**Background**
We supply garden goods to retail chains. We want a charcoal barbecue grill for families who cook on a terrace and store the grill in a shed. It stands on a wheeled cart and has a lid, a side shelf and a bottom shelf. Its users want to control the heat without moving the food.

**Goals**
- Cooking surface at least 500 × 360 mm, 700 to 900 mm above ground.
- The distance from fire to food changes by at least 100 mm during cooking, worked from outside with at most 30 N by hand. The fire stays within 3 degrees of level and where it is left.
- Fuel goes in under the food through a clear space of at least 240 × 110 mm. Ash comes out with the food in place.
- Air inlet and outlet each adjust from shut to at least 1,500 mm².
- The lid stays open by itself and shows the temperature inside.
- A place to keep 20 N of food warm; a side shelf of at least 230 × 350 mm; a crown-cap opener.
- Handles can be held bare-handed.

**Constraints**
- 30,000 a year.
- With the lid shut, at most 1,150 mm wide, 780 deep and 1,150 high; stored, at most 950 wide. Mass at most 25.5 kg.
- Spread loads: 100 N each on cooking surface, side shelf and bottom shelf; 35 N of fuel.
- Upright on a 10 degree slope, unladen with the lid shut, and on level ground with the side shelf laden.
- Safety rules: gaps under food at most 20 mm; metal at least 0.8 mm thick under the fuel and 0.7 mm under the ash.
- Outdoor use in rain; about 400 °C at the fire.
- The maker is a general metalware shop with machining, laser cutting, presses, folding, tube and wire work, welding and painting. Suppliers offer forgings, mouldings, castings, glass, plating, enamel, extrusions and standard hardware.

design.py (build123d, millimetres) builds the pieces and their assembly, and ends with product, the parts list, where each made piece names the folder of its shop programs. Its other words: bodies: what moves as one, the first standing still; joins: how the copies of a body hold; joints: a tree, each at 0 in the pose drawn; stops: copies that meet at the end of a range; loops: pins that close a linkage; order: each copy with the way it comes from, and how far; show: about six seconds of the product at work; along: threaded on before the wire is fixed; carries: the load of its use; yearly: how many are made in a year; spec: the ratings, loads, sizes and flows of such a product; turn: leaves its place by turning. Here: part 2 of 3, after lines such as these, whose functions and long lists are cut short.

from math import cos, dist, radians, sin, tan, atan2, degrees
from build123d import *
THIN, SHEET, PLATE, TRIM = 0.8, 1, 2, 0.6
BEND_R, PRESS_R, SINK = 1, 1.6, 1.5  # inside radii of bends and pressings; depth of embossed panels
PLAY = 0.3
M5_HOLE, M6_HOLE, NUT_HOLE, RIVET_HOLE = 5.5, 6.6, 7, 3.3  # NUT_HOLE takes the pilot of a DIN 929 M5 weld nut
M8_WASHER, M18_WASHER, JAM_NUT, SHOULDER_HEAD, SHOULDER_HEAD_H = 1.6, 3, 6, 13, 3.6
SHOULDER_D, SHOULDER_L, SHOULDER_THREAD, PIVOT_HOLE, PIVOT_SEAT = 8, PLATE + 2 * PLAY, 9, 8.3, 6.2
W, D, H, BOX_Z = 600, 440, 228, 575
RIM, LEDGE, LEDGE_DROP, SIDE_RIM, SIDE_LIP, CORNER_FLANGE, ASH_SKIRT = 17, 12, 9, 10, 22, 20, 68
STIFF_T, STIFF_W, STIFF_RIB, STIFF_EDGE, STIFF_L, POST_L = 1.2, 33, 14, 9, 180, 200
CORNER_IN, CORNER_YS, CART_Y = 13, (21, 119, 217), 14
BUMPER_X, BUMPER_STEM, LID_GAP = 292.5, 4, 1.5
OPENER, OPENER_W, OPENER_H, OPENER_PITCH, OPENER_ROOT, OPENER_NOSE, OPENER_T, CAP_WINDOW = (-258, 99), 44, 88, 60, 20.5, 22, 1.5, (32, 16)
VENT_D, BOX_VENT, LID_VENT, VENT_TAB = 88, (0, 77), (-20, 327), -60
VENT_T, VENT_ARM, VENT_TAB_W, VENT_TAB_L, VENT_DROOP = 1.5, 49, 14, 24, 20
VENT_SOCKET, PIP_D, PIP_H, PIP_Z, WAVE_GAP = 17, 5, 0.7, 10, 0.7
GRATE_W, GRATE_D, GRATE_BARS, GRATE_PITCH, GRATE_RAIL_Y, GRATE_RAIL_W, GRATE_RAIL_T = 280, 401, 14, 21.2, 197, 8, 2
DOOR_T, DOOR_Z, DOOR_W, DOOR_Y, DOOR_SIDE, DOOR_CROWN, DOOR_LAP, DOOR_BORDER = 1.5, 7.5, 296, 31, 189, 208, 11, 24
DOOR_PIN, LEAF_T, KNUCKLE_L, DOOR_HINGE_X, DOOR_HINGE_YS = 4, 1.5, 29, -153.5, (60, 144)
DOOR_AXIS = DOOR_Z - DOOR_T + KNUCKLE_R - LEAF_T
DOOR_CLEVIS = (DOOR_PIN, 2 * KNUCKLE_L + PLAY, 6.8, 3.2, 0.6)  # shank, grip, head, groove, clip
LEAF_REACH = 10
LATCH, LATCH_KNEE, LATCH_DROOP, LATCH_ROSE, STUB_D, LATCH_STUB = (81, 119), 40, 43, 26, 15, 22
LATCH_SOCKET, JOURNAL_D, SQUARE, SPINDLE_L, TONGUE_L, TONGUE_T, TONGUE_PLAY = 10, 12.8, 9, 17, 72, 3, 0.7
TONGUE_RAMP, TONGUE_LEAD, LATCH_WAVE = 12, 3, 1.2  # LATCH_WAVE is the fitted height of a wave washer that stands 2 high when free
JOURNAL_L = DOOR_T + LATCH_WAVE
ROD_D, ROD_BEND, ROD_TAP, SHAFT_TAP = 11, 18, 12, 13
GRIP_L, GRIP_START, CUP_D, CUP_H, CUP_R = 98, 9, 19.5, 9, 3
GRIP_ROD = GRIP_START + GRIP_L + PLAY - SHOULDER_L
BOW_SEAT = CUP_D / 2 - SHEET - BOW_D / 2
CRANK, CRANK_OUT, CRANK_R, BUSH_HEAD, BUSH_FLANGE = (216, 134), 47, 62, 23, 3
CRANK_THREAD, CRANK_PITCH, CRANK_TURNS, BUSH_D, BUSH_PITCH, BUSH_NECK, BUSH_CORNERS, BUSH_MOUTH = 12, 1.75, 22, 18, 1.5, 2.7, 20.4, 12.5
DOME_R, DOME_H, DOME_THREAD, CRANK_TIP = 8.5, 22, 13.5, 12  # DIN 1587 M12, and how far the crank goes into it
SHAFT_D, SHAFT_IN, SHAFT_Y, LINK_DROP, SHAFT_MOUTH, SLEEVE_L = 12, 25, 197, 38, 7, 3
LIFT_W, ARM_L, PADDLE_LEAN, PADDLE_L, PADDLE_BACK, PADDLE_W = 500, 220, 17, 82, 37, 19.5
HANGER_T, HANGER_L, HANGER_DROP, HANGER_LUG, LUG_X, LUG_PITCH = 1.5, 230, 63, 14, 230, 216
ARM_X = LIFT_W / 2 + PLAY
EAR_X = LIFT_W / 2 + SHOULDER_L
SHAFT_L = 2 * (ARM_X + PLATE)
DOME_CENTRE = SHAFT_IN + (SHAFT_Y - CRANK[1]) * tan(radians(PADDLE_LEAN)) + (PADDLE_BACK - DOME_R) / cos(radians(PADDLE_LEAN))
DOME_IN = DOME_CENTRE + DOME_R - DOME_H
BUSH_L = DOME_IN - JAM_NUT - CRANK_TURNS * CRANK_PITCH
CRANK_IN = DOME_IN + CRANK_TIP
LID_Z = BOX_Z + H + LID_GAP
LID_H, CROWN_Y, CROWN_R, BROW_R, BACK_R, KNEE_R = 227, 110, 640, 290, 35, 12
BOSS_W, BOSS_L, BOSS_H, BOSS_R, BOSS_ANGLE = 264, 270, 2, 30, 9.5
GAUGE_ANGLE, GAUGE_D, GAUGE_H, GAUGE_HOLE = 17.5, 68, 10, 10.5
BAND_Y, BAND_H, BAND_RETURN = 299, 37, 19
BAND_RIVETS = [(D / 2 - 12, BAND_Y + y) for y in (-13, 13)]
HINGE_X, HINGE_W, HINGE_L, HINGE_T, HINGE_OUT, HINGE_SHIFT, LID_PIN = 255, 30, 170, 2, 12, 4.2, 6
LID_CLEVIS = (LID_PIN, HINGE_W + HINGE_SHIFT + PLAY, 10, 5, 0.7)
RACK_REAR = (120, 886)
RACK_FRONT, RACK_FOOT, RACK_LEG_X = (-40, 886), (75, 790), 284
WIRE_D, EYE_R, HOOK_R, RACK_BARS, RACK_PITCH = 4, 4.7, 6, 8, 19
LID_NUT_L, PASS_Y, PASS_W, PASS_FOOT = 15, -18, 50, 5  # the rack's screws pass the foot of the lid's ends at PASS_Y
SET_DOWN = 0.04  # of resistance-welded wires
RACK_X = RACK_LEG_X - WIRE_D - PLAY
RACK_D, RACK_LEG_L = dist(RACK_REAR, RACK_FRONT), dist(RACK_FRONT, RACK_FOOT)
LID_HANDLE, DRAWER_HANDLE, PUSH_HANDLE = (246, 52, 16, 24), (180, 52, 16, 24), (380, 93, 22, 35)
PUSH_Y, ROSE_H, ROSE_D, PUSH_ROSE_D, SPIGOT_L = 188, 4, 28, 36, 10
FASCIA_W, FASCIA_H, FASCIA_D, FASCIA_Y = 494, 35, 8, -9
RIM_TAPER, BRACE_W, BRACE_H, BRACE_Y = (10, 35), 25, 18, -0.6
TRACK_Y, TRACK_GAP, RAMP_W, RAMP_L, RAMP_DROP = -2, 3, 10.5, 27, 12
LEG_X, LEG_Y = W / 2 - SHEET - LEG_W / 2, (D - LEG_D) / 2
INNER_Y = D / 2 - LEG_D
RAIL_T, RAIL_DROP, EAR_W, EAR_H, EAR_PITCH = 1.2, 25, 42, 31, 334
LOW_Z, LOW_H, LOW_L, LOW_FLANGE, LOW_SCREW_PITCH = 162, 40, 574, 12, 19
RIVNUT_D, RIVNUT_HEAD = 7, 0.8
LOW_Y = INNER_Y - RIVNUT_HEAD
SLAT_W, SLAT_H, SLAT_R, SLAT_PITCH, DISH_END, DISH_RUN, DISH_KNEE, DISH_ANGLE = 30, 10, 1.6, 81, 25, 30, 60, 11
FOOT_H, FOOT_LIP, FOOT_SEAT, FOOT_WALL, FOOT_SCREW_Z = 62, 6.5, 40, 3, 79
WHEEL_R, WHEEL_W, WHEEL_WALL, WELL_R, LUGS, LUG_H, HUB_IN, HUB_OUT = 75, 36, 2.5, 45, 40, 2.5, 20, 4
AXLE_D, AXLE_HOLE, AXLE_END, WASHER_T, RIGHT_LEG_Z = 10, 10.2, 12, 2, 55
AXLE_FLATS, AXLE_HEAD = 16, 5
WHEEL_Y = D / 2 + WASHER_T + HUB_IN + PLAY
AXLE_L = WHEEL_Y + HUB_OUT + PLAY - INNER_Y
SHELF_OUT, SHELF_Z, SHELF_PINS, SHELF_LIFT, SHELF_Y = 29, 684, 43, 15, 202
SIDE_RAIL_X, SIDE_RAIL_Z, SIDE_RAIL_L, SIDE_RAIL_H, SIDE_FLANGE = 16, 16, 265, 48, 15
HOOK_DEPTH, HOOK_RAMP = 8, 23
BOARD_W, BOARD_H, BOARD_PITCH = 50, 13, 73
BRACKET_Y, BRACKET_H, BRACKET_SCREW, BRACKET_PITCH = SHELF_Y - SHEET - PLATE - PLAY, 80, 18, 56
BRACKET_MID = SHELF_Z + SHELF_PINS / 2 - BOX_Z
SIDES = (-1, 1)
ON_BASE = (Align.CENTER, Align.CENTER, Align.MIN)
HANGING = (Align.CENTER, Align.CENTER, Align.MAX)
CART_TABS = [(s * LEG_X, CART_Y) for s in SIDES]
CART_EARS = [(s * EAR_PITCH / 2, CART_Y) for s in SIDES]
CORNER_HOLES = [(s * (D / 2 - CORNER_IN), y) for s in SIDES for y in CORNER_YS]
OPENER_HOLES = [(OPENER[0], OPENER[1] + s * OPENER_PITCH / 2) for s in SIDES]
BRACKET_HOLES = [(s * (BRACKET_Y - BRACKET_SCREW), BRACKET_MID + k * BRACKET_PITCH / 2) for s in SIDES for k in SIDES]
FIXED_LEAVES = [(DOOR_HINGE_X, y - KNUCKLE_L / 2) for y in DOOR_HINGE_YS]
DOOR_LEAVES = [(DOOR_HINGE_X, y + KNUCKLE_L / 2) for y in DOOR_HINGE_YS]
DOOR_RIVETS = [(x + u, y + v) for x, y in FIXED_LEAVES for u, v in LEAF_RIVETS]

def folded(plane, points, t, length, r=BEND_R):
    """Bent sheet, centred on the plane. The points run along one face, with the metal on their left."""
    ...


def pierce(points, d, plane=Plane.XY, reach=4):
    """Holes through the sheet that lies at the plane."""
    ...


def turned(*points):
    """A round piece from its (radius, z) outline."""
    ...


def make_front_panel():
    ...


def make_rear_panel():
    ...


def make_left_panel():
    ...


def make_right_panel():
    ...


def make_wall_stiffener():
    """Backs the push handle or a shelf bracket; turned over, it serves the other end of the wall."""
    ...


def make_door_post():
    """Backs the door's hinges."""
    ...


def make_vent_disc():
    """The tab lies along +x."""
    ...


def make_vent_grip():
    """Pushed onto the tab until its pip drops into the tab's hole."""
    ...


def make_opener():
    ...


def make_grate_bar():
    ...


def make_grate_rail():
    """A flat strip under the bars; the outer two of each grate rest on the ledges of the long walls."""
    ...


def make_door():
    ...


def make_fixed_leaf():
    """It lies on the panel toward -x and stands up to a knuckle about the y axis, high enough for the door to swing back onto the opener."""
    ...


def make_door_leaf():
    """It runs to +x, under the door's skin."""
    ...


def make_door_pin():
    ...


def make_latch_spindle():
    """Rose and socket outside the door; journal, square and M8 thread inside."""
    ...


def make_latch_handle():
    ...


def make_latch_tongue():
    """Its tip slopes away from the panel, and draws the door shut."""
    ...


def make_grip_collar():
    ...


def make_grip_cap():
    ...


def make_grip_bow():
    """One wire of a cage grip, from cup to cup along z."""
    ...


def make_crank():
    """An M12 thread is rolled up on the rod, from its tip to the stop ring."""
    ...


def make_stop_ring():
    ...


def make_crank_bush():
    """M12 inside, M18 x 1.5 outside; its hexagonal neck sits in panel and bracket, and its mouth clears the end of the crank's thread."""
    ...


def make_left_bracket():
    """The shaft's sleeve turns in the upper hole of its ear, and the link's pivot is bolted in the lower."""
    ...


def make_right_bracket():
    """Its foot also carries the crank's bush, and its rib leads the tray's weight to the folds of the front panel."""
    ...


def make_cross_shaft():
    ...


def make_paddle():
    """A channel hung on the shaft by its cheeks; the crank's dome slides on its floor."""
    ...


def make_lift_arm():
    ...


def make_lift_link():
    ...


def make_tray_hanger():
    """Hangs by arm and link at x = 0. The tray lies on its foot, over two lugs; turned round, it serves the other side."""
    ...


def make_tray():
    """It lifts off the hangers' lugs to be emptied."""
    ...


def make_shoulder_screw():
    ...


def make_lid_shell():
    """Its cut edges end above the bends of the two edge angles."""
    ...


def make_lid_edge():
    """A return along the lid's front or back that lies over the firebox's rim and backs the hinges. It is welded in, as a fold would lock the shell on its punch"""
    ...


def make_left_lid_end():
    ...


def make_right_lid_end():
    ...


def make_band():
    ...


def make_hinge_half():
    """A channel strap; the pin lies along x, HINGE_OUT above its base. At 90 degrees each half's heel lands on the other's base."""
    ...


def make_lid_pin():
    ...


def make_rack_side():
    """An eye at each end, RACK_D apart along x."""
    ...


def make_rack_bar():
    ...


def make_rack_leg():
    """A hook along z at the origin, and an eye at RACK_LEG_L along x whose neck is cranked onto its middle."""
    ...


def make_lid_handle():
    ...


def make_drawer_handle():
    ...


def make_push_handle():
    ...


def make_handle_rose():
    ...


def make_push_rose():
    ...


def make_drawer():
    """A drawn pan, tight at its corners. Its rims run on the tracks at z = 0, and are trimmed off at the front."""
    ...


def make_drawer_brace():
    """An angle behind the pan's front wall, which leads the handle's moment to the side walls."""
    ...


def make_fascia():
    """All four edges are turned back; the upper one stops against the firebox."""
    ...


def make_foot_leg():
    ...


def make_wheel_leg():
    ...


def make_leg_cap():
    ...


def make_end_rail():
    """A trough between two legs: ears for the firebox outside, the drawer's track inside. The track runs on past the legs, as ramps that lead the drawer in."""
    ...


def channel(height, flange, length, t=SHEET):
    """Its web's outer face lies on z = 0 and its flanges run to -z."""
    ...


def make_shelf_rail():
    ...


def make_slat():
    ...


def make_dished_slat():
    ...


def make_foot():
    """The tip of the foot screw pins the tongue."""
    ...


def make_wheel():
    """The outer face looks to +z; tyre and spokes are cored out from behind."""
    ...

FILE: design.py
def make_axle_bolt():
    """The wheel runs on its shank; washer and nut tighten on the shoulder of its M8 end."""
    with BuildPart() as bolt:
        with BuildSketch():
            RegularPolygon(AXLE_FLATS / 2, 6, major_radius=False)
        extrude(amount=AXLE_HEAD)
        Cylinder(AXLE_D / 2, AXLE_L, align=HANGING)
        Cylinder(4, AXLE_L + AXLE_END, align=HANGING)
    return bolt.part


# ---- Side shelf

def make_shelf_bracket():
    """The ear's outer face stands on x = 0 and the foot runs to +x; turned over, it serves the other side."""
    with BuildPart() as bracket:
        add(folded(Plane.XZ, [(0, SHELF_OUT + 11), (0, 0), (BRACKET_SCREW + 10, 0)], PLATE, BRACKET_H))
        fillet(bracket.edges().filter_by(Axis.X).group_by(Axis.Z)[-1], 6)
        fillet(bracket.edges().filter_by(Axis.Z).group_by(Axis.X)[-1], 6)
        pierce([(BRACKET_SCREW, s * BRACKET_PITCH / 2) for s in SIDES], M5_HOLE)
        pierce([(s * SHELF_PINS / 2, SHELF_OUT) for s in SIDES], PIVOT_SEAT, Plane.YZ)
    return bracket.part


def make_shelf_plate():
    """Lifted along its slot, the hook leaves the upper screw and the shelf swings down; swung up again, the hook rides over the screw and drops."""
    low, top, slot = SIDE_RAIL_Z + 3, SIDE_RAIL_Z + SIDE_RAIL_H - 3, SHOULDER_D + 0.4
    with BuildPart() as plate:
        with BuildSketch() as outline:
            Polygon((-22, -24), (8, -24), (14, 0), (14, low), (55, low), (55, top), (-22, top), align=None)
            fillet(outline.vertices(), 4)
            with Locations((0, -SHELF_LIFT / 2), (0, SHELF_PINS - SHELF_LIFT / 2)):
                SlotCenterToCenter(SHELF_LIFT, slot, 90, mode=Mode.SUBTRACT)
            with BuildLine(mode=Mode.PRIVATE) as way_out:
                CenterArc((0, -SHELF_LIFT), SHELF_PINS, 90, 50)
            SlotArc(way_out.wire(), slot + 1, mode=Mode.SUBTRACT)
            tip = Vector(-slot / 2, SHELF_PINS - HOOK_DEPTH)
            Polygon(tip, tip + Vector(-25, 0).rotate(Axis.Z, -HOOK_RAMP), way_out.wire() @ 1, way_out.wire() @ 0, align=None, mode=Mode.SUBTRACT)
            fillet([v for v in outline.vertices() if v.X < -21.9 and 5 < v.Y < 50], 3)
            fillet(outline.vertices().sort_by_distance(tip)[0], 1.5)
        extrude(amount=PLATE / 2, both=True)
    return plate.part


def make_side_rail():
    return channel(SIDE_RAIL_H, SIDE_FLANGE, SIDE_RAIL_L)


def make_shelf_board():
    """A slat with all four edges turned down."""
    x, y = BOARD_W / 2, SHELF_Y
    with BuildPart() as board:
        add(folded(Plane.XZ, [(x, 0), (x, BOARD_H), (-x, BOARD_H), (-x, 0)], THIN, 2 * y - 4))
        add(folded(Plane.YZ, [(y, 0), (y, BOARD_H), (-y, BOARD_H), (-y, 0)], THIN, BOARD_W - 4))
    return board.part


# ---- Bought parts

def cross_recess(d, top):
    with BuildSketch(Plane.XY.offset(top)) as cross:
        Rectangle(d, d / 5)
        Rectangle(d / 5, d)
    extrude(cross.sketch, -0.4 * d, mode=Mode.SUBTRACT)


def pan_screw(d, length):
    head, high = {5: (9.5, 3.7), 6: (12, 4.6)}[d]
    with BuildPart() as screw:
        Cylinder(head / 2, high, align=ON_BASE)
        fillet(screw.edges().sort_by(Axis.Z)[-1], 0.55 * high)
        Cylinder(d / 2, length, align=HANGING)
        cross_recess(0.9 * d, high)
    return screw.part


def nut(d, flats, high, collar=0):
    with BuildPart() as piece:
        with BuildSketch():
            RegularPolygon(flats / 2, 6, major_radius=False)
        extrude(amount=high)
        if collar:
            Cylinder(0.47 * flats, high + collar, align=ON_BASE)
        Hole(d / 2)
    return piece.part


def weld_nut():
    with BuildPart() as piece:
        add(nut(5, 9, 4))
        Cylinder(NUT_HOLE / 2 - 0.05, 0.7, align=HANGING)
        Hole(2.5)
    return piece.part


def weld_boss():
    """A long round weld nut; the pair keeps the warming rack in the middle of the lid."""
    pilot = NUT_HOLE / 2 - 0.05
    return turned((2.5, -0.7), (pilot, -0.7), (pilot, 0), (5, 0), (5, LID_NUT_L), (2.5, LID_NUT_L))


def rivet_nut():
    return turned((2.5, 0), (5, 0), (5, -RIVNUT_HEAD), (RIVNUT_D / 2, -RIVNUT_HEAD), (RIVNUT_D / 2, -10), (2.5, -10))


def dome_nut():
    with BuildPart() as piece:
        add(nut(CRANK_THREAD, 18, 10))
        Cylinder(DOME_R, DOME_H - DOME_R, align=ON_BASE)
        with Locations((0, 0, DOME_H - DOME_R)):
            Sphere(DOME_R)
        Cylinder(CRANK_THREAD / 2, DOME_THREAD + 2.5, align=ON_BASE, mode=Mode.SUBTRACT)
    return piece.part


def flange_bolt():
    with BuildPart() as bolt:
        with BuildSketch():
            RegularPolygon(5, 6, major_radius=False)
        extrude(amount=6.6)
        Cylinder(7.1, 1.5, align=ON_BASE)
        Cylinder(3, 12, align=HANGING)
    return bolt.part


def ring(outside, bore, t):
    return turned((bore / 2, 0), (outside / 2, 0), (outside / 2, t), (bore / 2, t))


def e_clip(pin, outside):
    """Placed in the groove of its clevis pin."""
    _, grip, _, groove, t = pin
    with BuildPart() as clip:
        add(ring(outside, groove, t))
        with Locations((outside / 2, 0)):
            Box(outside, 0.8 * groove, 2, mode=Mode.SUBTRACT)
    return Pos(0, 0, -grip - t) * clip.part


def rivet(grip):
    with BuildPart() as piece:
        with BuildSketch(Plane.XZ):
            with BuildLine():
                Polyline((2.6, 0), (1.5, 0), (1.5, -grip), (2.6, -grip))
                RadiusArc((0, -grip - 1.8), (2.6, -grip), -2.8)
                RadiusArc((2.6, 0), (0, 1.8), -2.8)
                Line((0, 1.8), (0, -grip - 1.8))
            make_face()
        revolve(axis=Axis.Z)
    return piece.part


def thermometer():
    """Case and M10 x 1 stem."""
    r = GAUGE_D / 2
    return turned((0, -55), (2, -55), (2, -12), (5, -12), (5, 0), (r - 2, 0), (r, 2), (r, GAUGE_H - 1.5), (r - 1.5, GAUGE_H), (r - 4, GAUGE_H), (r - 4, GAUGE_H - 4), (0, GAUGE_H - 4))


def dial():
    with BuildPart() as face:
        Cylinder(GAUGE_D / 2 - 4, 1, align=ON_BASE)
        with Locations((0, 0, 1)), PolarLocations(GAUGE_D / 2 - 9, 19, -45, 285):
            Box(6, 0.8, 0.6, mode=Mode.SUBTRACT)
        with BuildSketch(Plane.XY.offset(1)):
            Polygon((5, 2), (-20, -14), (4, 5), align=None)
            Circle(3)
        extrude(amount=0.8, dir=(0, 0, 1))
    return face.part


def gauge_glass():
    with BuildPart() as glass:
        Cylinder(GAUGE_D / 2 - 4, 1.5, align=HANGING)
    return glass.part


def bumper():
    r = BUMPER_STEM / 2
    return turned((0, LID_GAP), (3, LID_GAP), (4, 0), (r, 0), (r, -SHEET), (r + 0.5, -SHEET), (r - 0.5, -5), (0, -5))


# ---- Places

FRONT, RIGHT, REAR, LEFT = (Rot(0, 0, 90 * k) * Pos(0, -(W if k % 2 else D) / 2, BOX_Z) * Rot(90, 0, 0) for k in range(4))
OVER = Rot(180, 0, 0)
LID = Pos(0, 0, LID_Z)
GAUGE_SEAT = Pos(0, CROWN_Y, LID_H - CROWN_R) * Rot(GAUGE_ANGLE, 0, 0) * Pos(0, 0, CROWN_R + BOSS_H)
LATCH_SEAT = FRONT * Pos(*LATCH, DOOR_Z - SINK)
CRANK_SEAT = FRONT * Pos(CRANK)
SHAFT = Pos(0, SHAFT_IN - D / 2, BOX_Z + SHAFT_Y)
ARM_END = Pos(0, ARM_L, 0)
DROP = Pos(0, 0, -LINK_DROP)
SHELF = Pos(W / 2 + SHELF_OUT, 0, SHELF_Z)
FASCIA = FRONT * Pos(0, FASCIA_Y, FASCIA_D)
VENTS = [LEFT * spot * Rot(0, 0, VENT_TAB) for spot in (Pos(BOX_VENT), Pos(*LID_VENT, -SINK))]
VENT_GRIP = Pos(VENT_ARM, 0) * Rot(0, VENT_DROOP, 0) * Pos(-VENT_T / 2, 0, VENT_TAB_L - VENT_SOCKET)
GRIPS = [LATCH_SEAT * Pos(0, 0, LATCH_KNEE) * Rot(LATCH_DROOP, 0, 0) * Pos(0, 0, GRIP_START), CRANK_SEAT * Pos(0, -CRANK_R, CRANK_OUT + ROD_BEND + GRIP_START)]


def along_x(s, x, y=0, z=0):
    """A place on the left (-1) or right (1) whose z points outward."""
    return Pos(s * x, y, z) * Rot(0, s * 90, 0)


def along_y(s, y, x=0, z=0):
    """A place at the front (-1) or rear (1) whose z points outward."""
    return Pos(x, s * y, z) * Rot(-s * 90, 0, 0)


if __name__ == "__main__":
    m5x8, m5x10, m6x12, shoulder = pan_screw(5, 8), pan_screw(5, 10), pan_screw(6, 12), make_shoulder_screw()
    m5_lock, m6_lock, m5_weld = nut(5, 8, 4, 1), nut(6, 10, 5, 1), weld_nut()
    m8_washer, edgewise = ring(16, 8.4, M8_WASHER), Plane.YZ.location
    turns = [Rot(0, 0, 0), Rot(0, 0, 180)]
    arm_places = [SHAFT * Pos(s * (ARM_X + PLATE / 2), 0, 0) * edgewise for s in SIDES]
    tray_pins = [SHAFT * ARM_END * drop * along_x(s, LIFT_W / 2) * OVER for drop in (Pos(), DROP) for s in SIDES]
    link_pins = [SHAFT * DROP * along_x(s, LIFT_W / 2) * OVER for s in SIDES]
    rivnuts = [along_y(s, LOW_Y, k * LEG_X, LOW_Z + j * LOW_SCREW_PITCH / 2) * OVER for k in SIDES for s in SIDES for j in SIDES]

    foot_screws = [along_y(s, LOW_Y, -LEG_X, FOOT_SCREW_Z) * OVER for s in SIDES]
    slats = [Pos((k - 3) * SLAT_PITCH, 0, LOW_Z + LOW_H / 2 - SHEET - SLAT_H / 2) for k in range(7)]
    ledge = BOX_Z + H - LEDGE_DROP
    lid_handle, drawer_handle, push_handle = FRONT * Pos(0, BAND_Y, TRIM), FASCIA, LEFT * Pos(0, PUSH_Y)
    roses = [place * Pos(s * size[0] / 2, 0) for place, size in ((lid_handle, LID_HANDLE), (drawer_handle, DRAWER_HANDLE), (push_handle, PUSH_HANDLE)) for s in SIDES]
    walls = [TRIM + THIN + WASHER_T] * 2 + [2 * THIN + SHEET] * 2 + [SHEET + STIFF_T] * 2

    door_pins = [FRONT * Pos(DOOR_HINGE_X, y + (PLAY + s * DOOR_CLEVIS[1]) / 2, DOOR_AXIS) * Rot(-s * 90, 0, 0) for s, y in zip(SIDES, DOOR_HINGE_YS)]
    lid_pins = [along_x(s, HINGE_X + HINGE_SHIFT + HINGE_W / 2, D / 2 + HINGE_OUT, LID_Z) for s in SIDES]
    leg_lean = degrees(atan2(RACK_FRONT[1] - RACK_FOOT[1], RACK_FRONT[0] - RACK_FOOT[0]))
    tongue = LATCH_SEAT * Pos(0, 0, -JOURNAL_L)
    assembly = Compound(children=[
        *[Pos(-LEG_X, s * LEG_Y) * turn * make_foot_leg() for s, turn in zip(SIDES, turns)],  # Foot leg
        *[Pos(LEG_X, s * LEG_Y) * turn * make_wheel_leg() for s, turn in zip(SIDES, turns)],  # Wheel leg
        *[wall * Pos(k * s * LEG_X, 0) * make_leg_cap() for k in SIDES for wall, s in ((FRONT, 1), (REAR, -1))],  # Leg cap
        *[wall * make_end_rail() for wall in (LEFT, RIGHT)],  # End rail
        *[Pos(-LEG_X, s * LEG_Y) * make_foot() for s in SIDES],  # Foot
        *[p * rivet_nut() for p in rivnuts],  # Rivet nut
        *[p * rivet_nut() for p in foot_screws],  # Foot nut
        *[p * pan_screw(5, 20) for p in foot_screws],  # Foot screw
        *[along_y(s, LOW_Y, 0, LOW_Z) * make_shelf_rail() for s in SIDES],  # Shelf rail
        *[p * make_slat() for p in slats[:5]],  # Slat
        *[p * make_dished_slat() for p in slats[5:]],  # Dished slat
        *[p * Pos(0, 0, SHEET) * pan_screw(5, 12) for p in rivnuts],  # Shelf screw
        *[along_y(s, INNER_Y, LEG_X, WHEEL_R) * OVER * make_axle_bolt() for s in SIDES],  # Axle bolt
        *[along_y(s, WHEEL_Y, LEG_X, WHEEL_R) * wheel for wheel in [make_wheel()] for s in SIDES],  # Wheel
        *[along_y(s, D / 2, LEG_X, WHEEL_R) * ring(20, 10.5, WASHER_T) for s in SIDES],  # Hub washer
        *[along_y(s, INNER_Y + AXLE_L, LEG_X, WHEEL_R) * m8_washer for s in SIDES],  # Axle washer
        *[along_y(s, INNER_Y + AXLE_L + M8_WASHER, LEG_X, WHEEL_R) * nut(8, 13, 6.8, 2.4) for s in SIDES],  # Axle nut
        FRONT * make_front_panel(),  # Front panel-1
        REAR * make_rear_panel(),  # Rear panel-1
        LEFT * make_left_panel(),  # Left panel-1
        RIGHT * make_right_panel(),  # Right panel-1
        *[wall * Pos(s * PUSH_HANDLE[0] / 2, H / 2, -SHEET) * turn * make_wall_stiffener() for wall in (LEFT, RIGHT) for s, turn in zip((1, -1), turns)],  # Wall stiffener
        FRONT * Pos(DOOR_HINGE_X - LEAF_REACH, H / 2, -SHEET) * make_door_post(),  # Door post-1
        *[along_x(s, W / 2 - 2 * SHEET, k * (D / 2 - CORNER_IN), BOX_Z + y) * OVER * m5_weld for k in SIDES for s in SIDES for y in CORNER_YS],  # Corner nut
        *[wall * Pos(*p, -SHEET) * OVER * m5_weld for wall in (FRONT, REAR) for p in CART_TABS],  # Tab nut
        *[wall * Pos(*p, -SHEET) * OVER * m5_weld for wall in (LEFT, RIGHT) for p in CART_EARS],  # Ear nut
        *[FRONT * Pos(*p, -SHEET) * OVER * m5_weld for p in OPENER_HOLES],  # Opener nut
        *[RIGHT * Pos(*p, -SHEET - STIFF_T) * OVER * m5_weld for p in BRACKET_HOLES],  # Bracket nut
        *[wall * Pos(p) * m5x8 for wall in (LEFT, RIGHT) for p in CORNER_HOLES],  # Corner screw
        *[wall * Pos(*p, SHEET) * m5x8 for wall in (FRONT, REAR) for p in CART_TABS],  # Tab screw
        *[wall * Pos(*p, RAIL_T) * m5x8 for wall in (LEFT, RIGHT) for p in CART_EARS],  # Ear screw
        *[Pos(s * BUMPER_X, (RIM - D) / 2, BOX_Z + H) * bumper() for s in SIDES],  # Bumper
        FRONT * Pos(OPENER) * make_opener(),  # Opener-1
        *[FRONT * Pos(*p, OPENER_T) * m5x8 for p in OPENER_HOLES],  # Opener screw
        *[p * make_vent_disc() for p in VENTS],  # Vent disc
        *[p * VENT_GRIP * make_vent_grip() for p in VENTS],  # Vent grip
        *[p * Pos(0, 0, VENT_T + 0.1) * ring(10, 5.3, 0.5) for p in VENTS],  # Vent spring
        *[p * Pos(0, 0, VENT_T + WAVE_GAP) * m5x10 for p in VENTS],  # Vent screw
        *[p * Pos(0, 0, -t) * OVER * m5_lock for p, t in zip(VENTS, (SHEET, THIN))],  # Vent nut
        *[along_y(1, 0, s * (GRATE_W + 0.5) / 2 + (k - (GRATE_BARS - 1) / 2) * GRATE_PITCH, ledge + GRATE_RAIL_T + WIRE_D / 2) * make_grate_bar() for s in SIDES for k in range(GRATE_BARS)],  # Grate bar
        *[Pos(s * (GRATE_W + 0.5) / 2, k * GRATE_RAIL_Y, ledge) * make_grate_rail() for s in SIDES for k in (-1, 0, 1)],  # Grate rail
        FRONT * Pos(0, 0, DOOR_Z) * make_door(),  # Door-1
        *[FRONT * Pos(*p, DOOR_AXIS) * make_fixed_leaf() for p in FIXED_LEAVES],  # Fixed leaf
        *[FRONT * Pos(*p, DOOR_AXIS) * make_door_leaf() for p in DOOR_LEAVES],  # Door leaf
        *[FRONT * Pos(*p, LEAF_T) * rivet(LEAF_T + SHEET + STIFF_T) for p in DOOR_RIVETS],  # Leaf rivet
        *[p * make_door_pin() for p in door_pins],  # Door pin
        *[p * Rot(0, 0, 90) * e_clip(DOOR_CLEVIS, 7) for p in door_pins],  # Door clip
        LATCH_SEAT * make_latch_spindle(),  # Latch spindle-1
        LATCH_SEAT * make_latch_handle(),  # Latch handle-1
        tongue * ring(22, 13, LATCH_WAVE),  # Latch spring-1
        tongue * make_latch_tongue(),  # Latch tongue-1
        tongue * Pos(0, 0, -TONGUE_T) * OVER * m8_washer,  # Latch washer-1
        tongue * Pos(0, 0, -TONGUE_T - M8_WASHER) * OVER * nut(8, 13, 6.5, 1.5),  # Latch nut-1
        *[p * make_grip_collar() for p in GRIPS],  # Grip collar
        *[p * Pos(0, 0, GRIP_L) * OVER * make_grip_cap() for p in GRIPS],  # Grip cap
        *[p * spot * make_grip_bow() for p in GRIPS for spot in PolarLocations(BOW_SEAT, 4, 30)],  # Grip bow
        *[p * Pos(0, 0, GRIP_L + PLAY) * shoulder for p in GRIPS],  # Grip screw
        CRANK_SEAT * make_crank(),  # Crank-1
        CRANK_SEAT * Pos(0, 0, BUSH_FLANGE) * make_stop_ring(),  # Stop ring-1
        CRANK_SEAT * make_crank_bush(),  # Crank bush-1
        CRANK_SEAT * Pos(0, 0, -SHEET - PLATE) * OVER * ring(34, 19, M18_WASHER),  # Bush washer-1
        CRANK_SEAT * Pos(0, 0, -SHEET - PLATE - M18_WASHER) * OVER * nut(BUSH_D, 27, 9),  # Bush nut-1
        CRANK_SEAT * Pos(0, 0, -DOME_IN) * nut(CRANK_THREAD, 18, JAM_NUT),  # Jam nut-1
        CRANK_SEAT * Pos(0, 0, -DOME_IN) * OVER * dome_nut(),  # Dome nut-1
        FRONT * Pos(-EAR_X, SHAFT_Y, -SHEET) * make_left_bracket(),  # Left bracket-1
        FRONT * Pos(EAR_X, SHAFT_Y, -SHEET) * make_right_bracket(),  # Right bracket-1
        SHAFT * along_x(1, 0) * make_cross_shaft(),  # Cross shaft-1
        SHAFT * Rot(90 + PADDLE_LEAN, 0, 0) * Pos(CRANK[0], 0, 0) * make_paddle(),  # Paddle-1
        *[p * make_lift_arm() for p in arm_places],  # Lift arm
        *[DROP * p * make_lift_link() for p in arm_places],  # Lift link
        *[SHAFT * ARM_END * turn * Pos(EAR_X, 0) * make_tray_hanger() for turn in turns[::-1]],  # Tray hanger
        SHAFT * ARM_END * Pos(0, 0, -HANGER_DROP) * make_tray(),  # Tray-1
        *[SHAFT * along_x(s, SHAFT_L / 2) * ring(SHAFT_D, 6.4, SLEEVE_L) for s in SIDES],  # Shaft sleeve
        *[SHAFT * along_x(s, SHAFT_L / 2 + SLEEVE_L) * flange_bolt() for s in SIDES],  # Shaft pivot
        *[p * shoulder for p in link_pins],  # Link pivot
        *[p * shoulder for p in tray_pins],  # Tray pivot
        *[p * Pos(0, 0, -SHOULDER_L - PLATE) * OVER * m6_lock for p in link_pins],  # Link nut
        *[p * Pos(0, 0, -SHOULDER_L - HANGER_T) * OVER * m6_lock for p in tray_pins],  # Tray nut
        LID * make_lid_shell(),  # Lid shell-1
        *[LID * turn * Pos(0, D / 2 - THIN) * make_lid_edge() for turn in turns[::-1]],  # Lid edge
        LEFT * make_left_lid_end(),  # Left lid end-1
        RIGHT * make_right_lid_end(),  # Right lid end-1
        FRONT * Pos(0, BAND_Y) * make_band(),  # Band-1
        *[wall * Pos(-s * x, y, TRIM) * rivet(TRIM + THIN) for wall, s in zip((LEFT, RIGHT), SIDES) for x, y in BAND_RIVETS],  # Band rivet
        LID * GAUGE_SEAT * thermometer(),  # Thermometer-1
        LID * GAUGE_SEAT * Pos(0, 0, GAUGE_H - 4) * dial(),  # Dial-1
        LID * GAUGE_SEAT * Pos(0, 0, GAUGE_H - PLAY) * gauge_glass(),  # Dial glass-1
        LID * GAUGE_SEAT * Pos(0, 0, -THIN - 0.07) * OVER * nut(10, 16, 5),  # Thermometer nut-1
        *[REAR * Pos(s * HINGE_X, H + LID_GAP) * turns[1] * make_hinge_half() for s in SIDES],  # Box hinge
        *[REAR * Pos(s * (HINGE_X + HINGE_SHIFT), H + LID_GAP) * make_hinge_half() for s in SIDES],  # Lid hinge
        *[p * make_lid_pin() for p in lid_pins],  # Lid pin
        *[p * Rot(0, 0, -90) * e_clip(LID_CLEVIS, 11) for p in lid_pins],  # Lid clip
        *[Pos(s * RACK_X, *RACK_FRONT) * edgewise * make_rack_side() for s in SIDES],  # Rack side
        *[along_x(1, 0, RACK_FRONT[0] + RACK_D / 2 + (k - (RACK_BARS - 1) / 2) * RACK_PITCH, RACK_FRONT[1] + EYE_R + WIRE_D - SET_DOWN) * make_rack_bar() for k in range(RACK_BARS)],  # Rack bar
        *[Pos(s * RACK_LEG_X, *RACK_FOOT) * Rot(leg_lean, 0, 0) * edgewise * Rot(90 - 90 * s, 0, 0) * make_rack_leg() for s in SIDES],  # Rack leg
        *[along_x(s, W / 2 - SIDE_RIM + SHEET + PLAY, *RACK_FOOT) * ring(11.5, WIRE_D, 1.3) for s in SIDES],  # Rack clip
        *[along_x(s, W / 2 - SINK, *RACK_REAR) * pan_screw(5, 35) for s in SIDES],  # Rack pivot
        *[along_x(s, W / 2 - SINK - THIN, *RACK_REAR) * OVER * weld_boss() for s in SIDES],  # Lid nut
        *[along_x(s, RACK_LEG_X + WIRE_D / 2, *RACK_FRONT) * pan_screw(5, 16) for s in SIDES],  # Rack screw
        *[along_x(s, RACK_X - WIRE_D / 2, *RACK_FRONT) * OVER * m5_lock for s in SIDES],  # Rack nut
        Pos(0, 0, BOX_Z + TRACK_Y) * make_drawer(),  # Drawer-1
        FRONT * Pos(0, BRACE_Y, FASCIA_D - 2 * THIN) * make_drawer_brace(),  # Drawer brace-1
        FASCIA * make_fascia(),  # Fascia-1
        lid_handle * make_lid_handle(),  # Lid handle-1
        drawer_handle * make_drawer_handle(),  # Drawer handle-1
        push_handle * make_push_handle(),  # Push handle-1
        *[p * make_handle_rose() for p in roses[:4]],  # Handle rose
        *[p * make_push_rose() for p in roses[4:]],  # Push rose
        *[p * Pos(0, 0, -TRIM - THIN) * OVER * ring(22, M6_HOLE, WASHER_T) for p in roses[:2]],  # Handle washer
        *[p * Pos(0, 0, -t) * OVER * m6x12 for p, t in zip(roses, walls)],  # Handle screw

        *[RIGHT * Pos(s * BRACKET_Y, BRACKET_MID) * turn * make_shelf_bracket() for s, turn in zip(SIDES, turns)],  # Shelf bracket
        *[RIGHT * Pos(*p, PLATE) * m5x10 for p in BRACKET_HOLES],  # Bracket screw
        *[SHELF * along_y(s, BRACKET_Y + SHOULDER_L, 0, z) * shoulder for s in SIDES for z in (0, SHELF_PINS)],  # Shelf pivot

        *[SHELF * along_y(s, BRACKET_Y - PLATE, 0, z) * OVER * m6_lock for s in SIDES for z in (0, SHELF_PINS)],  # Shelf nut
        *[SHELF * along_y(-1, -s * (SHELF_Y - SHEET - PLATE / 2)) * make_shelf_plate() for s in SIDES],  # Shelf plate
        *[SHELF * along_y(s, SHELF_Y, SIDE_RAIL_X + SIDE_RAIL_L / 2, SIDE_RAIL_Z + SIDE_RAIL_H / 2) * make_side_rail() for s in SIDES],  # Side rail
        *[SHELF * Pos(SIDE_RAIL_X + SIDE_RAIL_L - BOARD_W / 2 - k * BOARD_PITCH, 0, SIDE_RAIL_Z + SIDE_RAIL_H) * make_shelf_board() for k in range(4)],  # Shelf board
    ])


def copies(name, *numbers):
    """copies("Slat", 5) names all five; copies("Slat", 2, 4) the second to the fourth."""
    first, last = numbers if len(numbers) > 1 else (1, *numbers)
    return [f"{name}-{k}" for k in range(first, last + 1)]


def made(material, finish, *names, **more):
    return {name: {"folder": name.lower().replace(" ", "_"), "material": material, "finish": finish, **more} for name in names}


def bought(part, *names, **more):
    return {name: {"bought": part, **more} for name in names}


def thread(d, pitch, start, end, male=False):
    return {"male": male, "d": d, "pitch": pitch, "from": start, "to": end}


def lock_nuts(d, pitch, high, grams, *names):
    return bought(f"all-metal lock nut ISO 7042 M{d}", *names, material="steel", finish="nickel", grams=grams, threads=[thread(d, pitch, [0, 0, 0], [0, 0, high])])


def put(names, way=None, travel=60):
    step = {"put": [names] if isinstance(names, str) else names}
    return {**step, "from": list(way), "travel": travel} if way else step


def group(name, *steps):
    return {"group": name, "steps": list(steps)}


def hinge(name, on, at, axis, **more):
    return {"name": name, "type": "hinge", "on": on, "moves": name, "at": list(at.position), "axis": list(axis), **more}


def joined(how, one, *others):
    return [[other, one, how] for other in others]


X, Y, Z = Vector(1, 0, 0), Vector(0, 1, 0), Vector(0, 0, 1)
PAINT, BRIGHT, BLACK = "#4b4b4d paint", "stainless steel", "blackened steel"  # BLACK is black zinc or black nickel
LATCH_AXIS = -Y.rotate(Axis.X, LATCH_DROOP)
GAUGE_AXIS = Z.rotate(Axis.X, GAUGE_ANGLE)
LID_OPEN, DOOR_OPEN, SHELF_DOWN = 90, 171, 102
FUEL = 35  # newtons, with the tray level full
GRIP_PARTS = [[f"Grip collar-{k}", f"Grip cap-{k}", *copies("Grip bow", 4 * k - 3, 4 * k)] for k in (1, 2)]
ROD_TAPS = [thread(6, 1, *[list((seat.inverse() * grip * Pos(0, 0, GRIP_ROD - GRIP_START - z)).position) for z in (0, ROD_TAP)]) for seat, grip in zip((LATCH_SEAT, CRANK_SEAT), GRIPS)]
SHOULDER_THREADS = [thread(6, 1, [0, 0, -SHOULDER_L], [0, 0, -SHOULDER_L - SHOULDER_THREAD], True)]


def frame_steps(k, leg):
    legs, caps, nuts = copies(leg, 2), copies("Leg cap", 2 * k - 1, 2 * k), copies("Rivet nut", 4 * k - 3, 4 * k)
    return [put(f"End rail-{k}"), put(legs[0], -Y), put(legs[1], Y), put(caps[0], -Y), put(caps[1], Y), put(nuts[:2], Y, 20), put(nuts[2:], -Y, 20)]


def grip_steps(k, axis):
    return [group(f"grip {k}", put(f"Grip collar-{k}"), put(GRIP_PARTS[k - 1][2:], axis, 20), put(f"Grip cap-{k}", axis, 20)),
            put(f"@grip {k}", axis, 120), put(f"Grip screw-{k}", axis, 20)]


def vent_steps(k):
    return [put(f"Vent disc-{k}", -X), put(f"Vent grip-{k}", Plane(VENTS[0] * VENT_GRIP).z_dir), put(f"Vent spring-{k}", -X), put(f"Vent screw-{k}", -X), put(f"Vent nut-{k}", X)]


def both_sides(name, way, travel=30, first=1, each=1):
    return [put(copies(name, first, first + each - 1), -way, travel), put(copies(name, first + each, first + 2 * each - 1), way, travel)]


product = {
    "name": "Charcoal cart grill",
    "yearly": 30000,
    "pieces": {
        # Firebox and lid take heat-resistant paint; cart and shelves take powder of the same grey.
        **made("steel DC01", PAINT, "Front panel", "Rear panel", "Left panel", "Right panel", "Door", "Fixed leaf", "Door leaf", "Lid shell", "Lid edge", "Left lid end",
               "Right lid end", "Left bracket", "Paddle", "Lift arm", "Lift link", "Tray hanger", "Drawer", "Drawer brace", "Leg cap", "End rail", "Shelf rail", "Shelf bracket",
               "Shelf plate", "Side rail", "Shelf board", "Wall stiffener", "Door post"),
        **made("mild steel S235", PAINT, "Box hinge", "Lid hinge", folder="hinge_half"),
        **made("mild steel S235", PAINT, "Cross shaft", threads=[thread(6, 1, [0, 0, s * SHAFT_L / 2], [0, 0, s * (SHAFT_L / 2 - SHAFT_TAP)]) for s in SIDES]),
        **made("mild steel S235", PAINT, "Foot leg", "Wheel leg", "Slat", "Dished slat", "Right bracket"),
        **made("steel DC01", "#303032 paint", "Grip collar", "Grip cap"),
        **made("mild steel S235", "#303032 paint", "Grip bow"),
        **made("steel DC01", "chrome", "Opener", "Stop ring"),
        **made("mild steel S235", "chrome", "Rack side", "Rack bar", "Rack leg"),
        **made("mild steel S235", "chrome", "Latch handle", threads=ROD_TAPS[:1]),
        **made("structural steel S355", "chrome", "Crank", threads=[thread(CRANK_THREAD, CRANK_PITCH, [0, 0, -CRANK_IN], [0, 0, BUSH_FLANGE], True), ROD_TAPS[1]]),
        **made("cold-heading steel C10C", "chrome", "Latch spindle"),
        **made("brass C260", "chrome", "Crank bush", threads=[thread(CRANK_THREAD, CRANK_PITCH, [0, 0, 0], [0, 0, -BUSH_L])]),
        **made("cold-heading steel C10C", "zinc steel", "Door pin", "Lid pin"),
        **made("cold-heading steel C10C", "nickel", "Link pivot", "Tray pivot", folder="shoulder_screw", threads=SHOULDER_THREADS),
        **made("cold-heading steel C10C", BLACK, "Shelf pivot", "Grip screw", folder="shoulder_screw", threads=SHOULDER_THREADS),
        **made("mild steel S235", "nickel", "Latch tongue"),
        **made("cold-heading steel C10C", BLACK, "Axle bolt"),
        **made("stainless steel 304", BRIGHT, "Band", "Fascia", "Vent disc", "Lid handle", "Drawer handle", "Push handle", "Handle rose", "Push rose"),
        **made("steel DC01", "black enamel", "Tray"),  # enamelling steel DC01EK
        **made("stainless steel 304", BRIGHT, "Grate bar", "Grate rail"),
        **made("PP", "#202020 plastic", "Foot", "Wheel"),
        **made("silicone", "#262626 rubber", "Vent grip"),
        **bought("ISO7045 M5x8", "Corner screw", "Tab screw", "Ear screw", "Opener screw", finish="nickel"),
        **bought("ISO7045 M5x10", "Vent screw", "Bracket screw", finish="nickel"),
        **bought("ISO7045 M5x12", "Shelf screw"),
        **bought("ISO7045 M5x16", "Rack screw", finish=BRIGHT),
        **bought("ISO7045 M5x20", "Foot screw", finish=BLACK),
        **bought("ISO7045 M5x35", "Rack pivot", finish=BRIGHT),
        **bought("ISO7045 M6x12", "Handle screw", finish="nickel"),
        **bought("ISO7040 M8", "Axle nut", finish=BLACK),
        **bought("ISO7089 M8", "Axle washer", finish=BLACK),
        **bought("ISO7089 M8", "Latch washer", finish=BRIGHT),
        **bought("ISO7089 M10", "Hub washer"),
        **bought("plain washer DIN 125 M18", "Bush washer", material="steel", finish="nickel", grams=15),
        **bought("ISO4035 M12", "Jam nut", finish=BRIGHT),
        **bought("ISO4035 M10x1", "Thermometer nut", finish="nickel"),
        **bought("thin nut ISO 8675 M18 x 1.5", "Bush nut", material="steel", finish="nickel", grams=29, threads=[thread(BUSH_D, BUSH_PITCH, [0, 0, 0], [0, 0, 9])]),
        **bought("domed cap nut DIN 1587 M12", "Dome nut", material="stainless steel 304", finish=BRIGHT, grams=28, threads=[thread(CRANK_THREAD, CRANK_PITCH, [0, 0, 0], [0, 0, DOME_THREAD])]),
        **bought("serrated flange lock bolt DIN 6921 M6 x 12", "Shaft pivot", material="steel", finish="nickel", grams=7, threads=[thread(6, 1, [0, 0, 0], [0, 0, -12], True)]),
        **bought(f"spacer sleeve {SHAFT_D} x 6.4 x {SLEEVE_L}", "Shaft sleeve", material="stainless steel 304", finish=BRIGHT, grams=2),
        **bought(f"push-on clip for a {WIRE_D} mm rod", "Rack clip", material="stainless spring steel 301", finish=BRIGHT, grams=0.3),
        **bought("DIN137 M5", "Vent spring", finish=BRIGHT),
        **bought("wave spring washer 13 x 22 x 0.3, 2 high", "Latch spring", material="stainless spring steel 301", finish=BRIGHT, grams=0.6),
        **bought("DIN6799 3.2", "Door clip"),
        **bought("DIN6799 5", "Lid clip"),
        **bought(f"RIVET 3x{LEAF_T + SHEET + STIFF_T}", "Leaf rivet"),
        **bought(f"RIVET 3x{TRIM + THIN}", "Band rivet"),
        **bought("large washer ISO 7094 M6", "Handle washer", material="stainless steel 304", finish=BRIGHT, grams=5.5),
        **lock_nuts(5, 0.8, 5, 1.5, "Vent nut", "Rack nut"),
        **lock_nuts(6, 1, 6, 2.5, "Link nut", "Tray nut", "Shelf nut"),
        **lock_nuts(8, 1.25, 8, 5.5, "Latch nut"),
        **bought("weld nut DIN 929 M5", "Corner nut", "Tab nut", "Ear nut", "Opener nut", "Bracket nut", material="mild steel S235", finish=PAINT, grams=1.5,
                 threads=[thread(5, 0.8, [0, 0, -0.7], [0, 0, 4])]),
        **bought(f"round weld nut M5, 10 x {LID_NUT_L}", "Lid nut", material="mild steel S235", finish=PAINT, grams=7, threads=[thread(5, 0.8, [0, 0, -0.7], [0, 0, LID_NUT_L])]),
        **bought("blind rivet nut M5", "Rivet nut", "Foot nut", material="steel", finish="zinc steel", grams=2, threads=[thread(5, 0.8, [0, 0, 0], [0, 0, -10])]),
        **bought(f"push-in silicone bumper 8 x {LID_GAP}", "Bumper", material="silicone", finish="black rubber", grams=0.2),
        **bought("bimetal lid thermometer 68 mm, 400 C", "Thermometer", material="stainless steel 304", finish="chrome", grams=60, threads=[thread(10, 1, [0, 0, 0], [0, 0, -12], True)]),
        **bought("bimetal lid thermometer 68 mm, 400 C", "Dial", material="aluminium", finish="#3a3a3c paint", grams=5),
        **bought("bimetal lid thermometer 68 mm, 400 C", "Dial glass", material="glass", finish="clear", grams=10),
    },
    "bodies": {
        "frame": ["Front panel-1"],
        "lid": ["Lid shell-1", "Left lid end-1", "Right lid end-1", "Band-1", "Thermometer-1", "Dial-1", "Dial glass-1", "Thermometer nut-1", "Lid handle-1", "Vent spring-2", "Vent screw-2", "Vent nut-2",
                *copies("Lid edge", 2), *copies("Band rivet", 4), *copies("Lid hinge", 2), *copies("Handle rose", 2), *copies("Handle washer", 2), *copies("Handle screw", 2), *copies("Rack pivot", 2), *copies("Lid nut", 2)],
        "low vent": ["Vent disc-1", "Vent grip-1"],
        "lid vent": ["Vent disc-2", "Vent grip-2"],
        "rack": [*copies("Rack side", 2), *copies("Rack bar", RACK_BARS), *copies("Rack screw", 2), *copies("Rack nut", 2)],
        "left rack leg": ["Rack leg-1", "Rack clip-1"],
        "right rack leg": ["Rack leg-2", "Rack clip-2"],
        "door": ["Door-1", *copies("Door leaf", 2)],
        "latch": ["Latch spindle-1", "Latch handle-1", "Latch spring-1", "Latch tongue-1", "Latch washer-1", "Latch nut-1", "Grip screw-1"],
        "latch grip": GRIP_PARTS[0],
        "crank": ["Crank-1", "Stop ring-1", "Jam nut-1", "Dome nut-1", "Grip screw-2"],
        "crank grip": GRIP_PARTS[1],
        "lift": ["Cross shaft-1", "Paddle-1", *copies("Lift arm", 2), *copies("Shaft sleeve", 2), *copies("Shaft pivot", 2)],
        "left link": ["Lift link-1"],
        "right link": ["Lift link-2"],
        "tray": [*copies("Tray hanger", 2), "Tray-1", *copies("Tray pivot", 4), *copies("Tray nut", 4)],
        "drawer": ["Drawer-1", "Drawer brace-1", "Fascia-1", "Drawer handle-1", *copies("Handle rose", 3, 4), *copies("Handle screw", 3, 4)],
        "shelf": [*copies("Shelf plate", 2), *copies("Side rail", 2), *copies("Shelf board", 4)],
        "front wheel": ["Wheel-1"],
        "rear wheel": ["Wheel-2"],
    },
    "joins": [
        # Spot and projection welds
        *joined("weld", "Lid shell-1", "Left lid end-1", "Right lid end-1", *copies("Lid edge", 2), *copies("Lid hinge", 2)),
        *joined("weld", "Left lid end-1", "Lid nut-1"), *joined("weld", "Right lid end-1", "Lid nut-2"),
        *joined("weld", "Front panel-1", "Left bracket-1", "Right bracket-1", "Door post-1", *copies("Corner nut", 6), *copies("Tab nut", 2), *copies("Opener nut", 2)),
        *joined("weld", "Rear panel-1", *copies("Box hinge", 2), *copies("Corner nut", 7, 12), *copies("Tab nut", 3, 4)),
        *joined("weld", "Left panel-1", *copies("Wall stiffener", 2), *copies("Ear nut", 2)),
        *joined("weld", "Right panel-1", *copies("Wall stiffener", 3, 4), *copies("Ear nut", 3, 4)),
        *joined("weld", "Wall stiffener-4", *copies("Bracket nut", 2)), *joined("weld", "Wall stiffener-3", *copies("Bracket nut", 3, 4)),
        *joined("weld", "Door-1", *copies("Door leaf", 2)), *joined("weld", "Drawer-1", "Drawer brace-1"),
        *[j for side in copies("Rack side", 2) for j in joined("weld", side, *copies("Rack bar", RACK_BARS))],
        *[j for k in (1, 2) for rail in copies("Grate rail", 3 * k - 2, 3 * k) for j in joined("weld", rail, *copies("Grate bar", GRATE_BARS * (k - 1) + 1, GRATE_BARS * k))],
        *[j for parts in GRIP_PARTS for end in parts[:2] for j in joined("weld", end, *parts[2:])],
        # MIG and TIG welds
        *[j for k, leg in enumerate(copies("Foot leg", 2) + copies("Wheel leg", 2)) for j in joined("weld", leg, f"Leg cap-{k + 1}", f"End rail-{k // 2 + 1}")],
        *[j for rail in copies("Shelf rail", 2) for j in joined("weld", rail, *copies("Slat", 5), *copies("Dished slat", 2))],
        *[j for k in (1, 2) for j in joined("weld", f"Side rail-{k}", f"Shelf plate-{k}", *copies("Shelf board", 4))],
        *joined("weld", "Cross shaft-1", "Paddle-1", *copies("Lift arm", 2)),
        *joined("weld", "Crank-1", "Stop ring-1"), *joined("weld", "Latch spindle-1", "Latch handle-1"),
        *joined("weld", "Lid handle-1", *copies("Handle rose", 2)), *joined("weld", "Drawer handle-1", *copies("Handle rose", 3, 4)),
        *joined("weld", "Push handle-1", *copies("Push rose", 2)),
        # Set, pushed on or laid in
        *[j for k, leg in enumerate(copies("Foot leg", 2) + copies("Wheel leg", 2)) for j in joined("crimp", leg, *copies("Rivet nut", 2 * k + 1, 2 * k + 2))],
        *[j for k in (1, 2) for j in joined("crimp", f"Foot leg-{k}", f"Foot nut-{k}") + joined("press", f"Foot leg-{k}", f"Foot-{k}")],
        *[j for k in (1, 2) for j in joined("snap", f"Vent disc-{k}", f"Vent grip-{k}")],
        *joined("snap", "Front panel-1", *copies("Bumper", 2)),
        *[j for k in (1, 2) for j in joined("clamp", f"Rack leg-{k}", f"Rack clip-{k}") + joined("rests", f"Tray hanger-{k}", "Tray-1")],
        *joined("rests", "Front panel-1", "Grate rail-1", "Grate rail-4"), *joined("rests", "Rear panel-1", "Grate rail-3", "Grate rail-6"),
    ],
    "joints": [
        # The open lid has no stay: it rests on the heels of its hinges, past its balance point.
        hinge("lid", "frame", Pos(0, D / 2 + HINGE_OUT, LID_Z), -X, range=[0, LID_OPEN]),
        hinge("rack", "lid", Pos(0, *RACK_REAR), X),
        hinge("left rack leg", "frame", Pos(-RACK_LEG_X, *RACK_FOOT), X),
        hinge("right rack leg", "frame", Pos(RACK_LEG_X, *RACK_FOOT), X),
        hinge("low vent", "frame", VENTS[0], -X, holds_by=["Vent spring-1", "Vent disc-1"]),
        hinge("lid vent", "lid", VENTS[1], -X, holds_by=["Vent spring-2", "Vent disc-2"]),
        hinge("door", "frame", FRONT * Pos(DOOR_HINGE_X, H / 2, DOOR_AXIS), -Z, range=[0, DOOR_OPEN], after={"latch": 90}),
        hinge("latch", "door", LATCH_SEAT, Y, holds_by=["Latch spring-1", "Door-1"]),
        {**hinge("crank", "frame", CRANK_SEAT, Y, range=[-360 * CRANK_TURNS, 0]), "type": "screw", "pitch": CRANK_PITCH},
        hinge("latch grip", "latch", GRIPS[0], LATCH_AXIS),
        hinge("crank grip", "crank", GRIPS[1], Y),
        hinge("lift", "frame", SHAFT, X),
        hinge("tray", "lift", SHAFT * ARM_END, X),
        hinge("left link", "frame", SHAFT * DROP * Pos(-ARM_X, 0), X),
        hinge("right link", "frame", SHAFT * DROP * Pos(ARM_X, 0), X),
        {**hinge("drawer", "frame", FRONT * Pos(0, TRACK_Y), -Y, range=[0, D], comes_out=True), "type": "slide"},
        # Its hooks hold the shelf level; only while it is lifted off them does the hand hold it.
        {**hinge("shelf", "frame", SHELF * Pos(0, 0, -SHELF_LIFT), Z, about=[0, 1, 0], range={"slide": [0, SHELF_LIFT], "turn": [0, SHELF_DOWN]}, after={"shelf.slide": SHELF_LIFT}, holds_by="hand"), "type": "turn-slide"},
        hinge("front wheel", "frame", Pos(LEG_X, -WHEEL_Y, WHEEL_R), Y),
        hinge("rear wheel", "frame", Pos(LEG_X, WHEEL_Y, WHEEL_R), Y),
    ],
    "loops": [
        *[{"between": ["rack", f"{side} rack leg"], "at": [s * RACK_LEG_X, *RACK_FRONT], "axis": list(X)} for s, side in zip(SIDES, ("left", "right"))],
        *[{"between": ["tray", f"{side} link"], "at": list((SHAFT * ARM_END * DROP * Pos(s * ARM_X, 0)).position), "axis": list(X)} for s, side in zip(SIDES, ("left", "right"))],
        # The dome only pushes on the paddle's floor, and the tray's weight keeps them together; its centre slides along the paddle as in a slot
        {"between": ["lift", "crank"], "type": "slot", "at": list((CRANK_SEAT * Pos(0, 0, -DOME_CENTRE)).position), "axis": list(Y), "along": list(Z.rotate(Axis.X, PADDLE_LEAN))},
    ],
    "stops": [
        {"joint": "lid", "at": 0, "between": ["Left lid end-1", "Bumper-1"]},
        {"joint": "lid", "at": LID_OPEN, "between": ["Lid hinge-1", "Box hinge-1"]},
        {"joint": "door", "at": 0, "between": ["Door-1", "Front panel-1"]},
        {"joint": "door", "at": DOOR_OPEN, "between": ["Door-1", "Opener-1"]},
        {"joint": "crank", "at": 0, "between": ["Stop ring-1", "Crank bush-1"]},
        {"joint": "crank", "at": -360 * CRANK_TURNS, "between": ["Jam nut-1", "Crank bush-1"]},
        {"joint": "shelf.slide", "at": 0, "between": ["Shelf plate-1", "Shelf pivot-1"]},
        {"joint": "shelf.slide", "at": SHELF_LIFT, "between": ["Shelf plate-1", "Shelf pivot-1"]},
        {"joint": "shelf.turn", "at": SHELF_DOWN, "between": ["Side rail-1", "Wheel leg-1"]},
        {"joint": "drawer", "at": 0, "between": ["Fascia-1", "Front panel-1"]},
    ],
    "order": [
        group("left frame", *frame_steps(1, "Foot leg"), *both_sides("Foot nut", -Y), put(copies("Foot", 2), -Z), *both_sides("Foot screw", -Y)),
        group("right frame", *frame_steps(2, "Wheel leg"), *both_sides("Axle bolt", -Y, 80), *both_sides("Hub washer", Y, 40), *both_sides("Wheel", Y, 80),
              *both_sides("Axle washer", Y), *both_sides("Axle nut", Y)),
        group("bottom shelf", put("Shelf rail-1"), put(copies("Slat", 5) + copies("Dished slat", 2), Y), put("Shelf rail-2", Y)),
        group("lift shaft", put("Cross shaft-1"), put("Paddle-1", X), *both_sides("Lift arm", X)),
        group("crank rod", put("Crank-1"), {"put": ["Stop ring-1"], "along": "Crank-1"}, *grip_steps(2, -Y)),
        group("latch handle", put("Latch spindle-1"), put("Latch handle-1", -Y), *grip_steps(1, LATCH_AXIS)),
        group("door leaf", put("Door-1"), put(copies("Door leaf", 2), Y), put("@latch handle", -Y)),
        group("push bar", put("Push handle-1"), put(copies("Push rose", 2), X)),
        group("lid bar", put("Lid handle-1"), put(copies("Handle rose", 2), Y)),
        group("drawer bar", put("Drawer handle-1"), put(copies("Handle rose", 3, 4), Y)),
        group("left wall", put("Left panel-1"), put(copies("Wall stiffener", 2) + copies("Ear nut", 2), X), *vent_steps(1), put("@push bar", -X), put(copies("Handle screw", 5, 6), X)),
        group("right wall", put("Right panel-1"), put(copies("Wall stiffener", 3, 4) + copies("Ear nut", 3, 4), -X), put(copies("Bracket nut", 4), -X)),
        group("rear wall", put("Rear panel-1"), put(copies("Box hinge", 2), Y), put(copies("Tab nut", 3, 4), -Y), *both_sides("Corner nut", -X, 4, first=7, each=3)),
        group("firebox", put("Front panel-1"), *both_sides("Corner nut", -X, 4, each=3), put(copies("Tab nut", 2) + copies("Opener nut", 2), Y),
              put(["Left bracket-1", "Right bracket-1", "Door post-1"], Y), put(copies("Fixed leaf", 2), -Y), put(copies("Leaf rivet", 4), -Y),
              put(copies("Bumper", 2), Z), put("Opener-1", -Y), put(copies("Opener screw", 2), -Y),
              put("@door leaf", -Y), *both_sides("Door pin", Z, 65), put(copies("Door clip", 2), -Y),
              put("Latch spring-1", Y), put("Latch tongue-1", Y), put("Latch washer-1", Y), put("Latch nut-1", Y),
              put("Crank bush-1", -Y), put("Bush washer-1", Y), put("Bush nut-1", Y), put("@crank rod", -Y, 90), put("Jam nut-1", Y), put("Dome nut-1", Y),
              put(copies("Lift link", 2), Y), *both_sides("Link pivot", -X), *both_sides("Link nut", X),
              put("@lift shaft", Y), *both_sides("Shaft sleeve", X), *both_sides("Shaft pivot", X), *both_sides("Tray hanger", X, 40),
              *both_sides("Tray pivot", -X), *both_sides("Tray pivot", -X, first=3), *both_sides("Tray nut", X), *both_sides("Tray nut", X, first=3),
              put("@left wall", Y, D), put("@right wall", Y, D), put("@rear wall", Y), *both_sides("Corner screw", X, each=6)),
        group("side shelf", put(copies("Side rail", 2)), *both_sides("Shelf plate", -Y), put(copies("Shelf board", 4), Z)),
        group("warming rack", put(copies("Rack side", 2)), put(copies("Rack bar", RACK_BARS), Z)),
        *[group(f"{side} grate", put(copies("Grate rail", 3 * k - 2, 3 * k)), put(copies("Grate bar", GRATE_BARS * (k - 1) + 1, GRATE_BARS * k), Z)) for k, side in ((1, "left"), (2, "right"))],
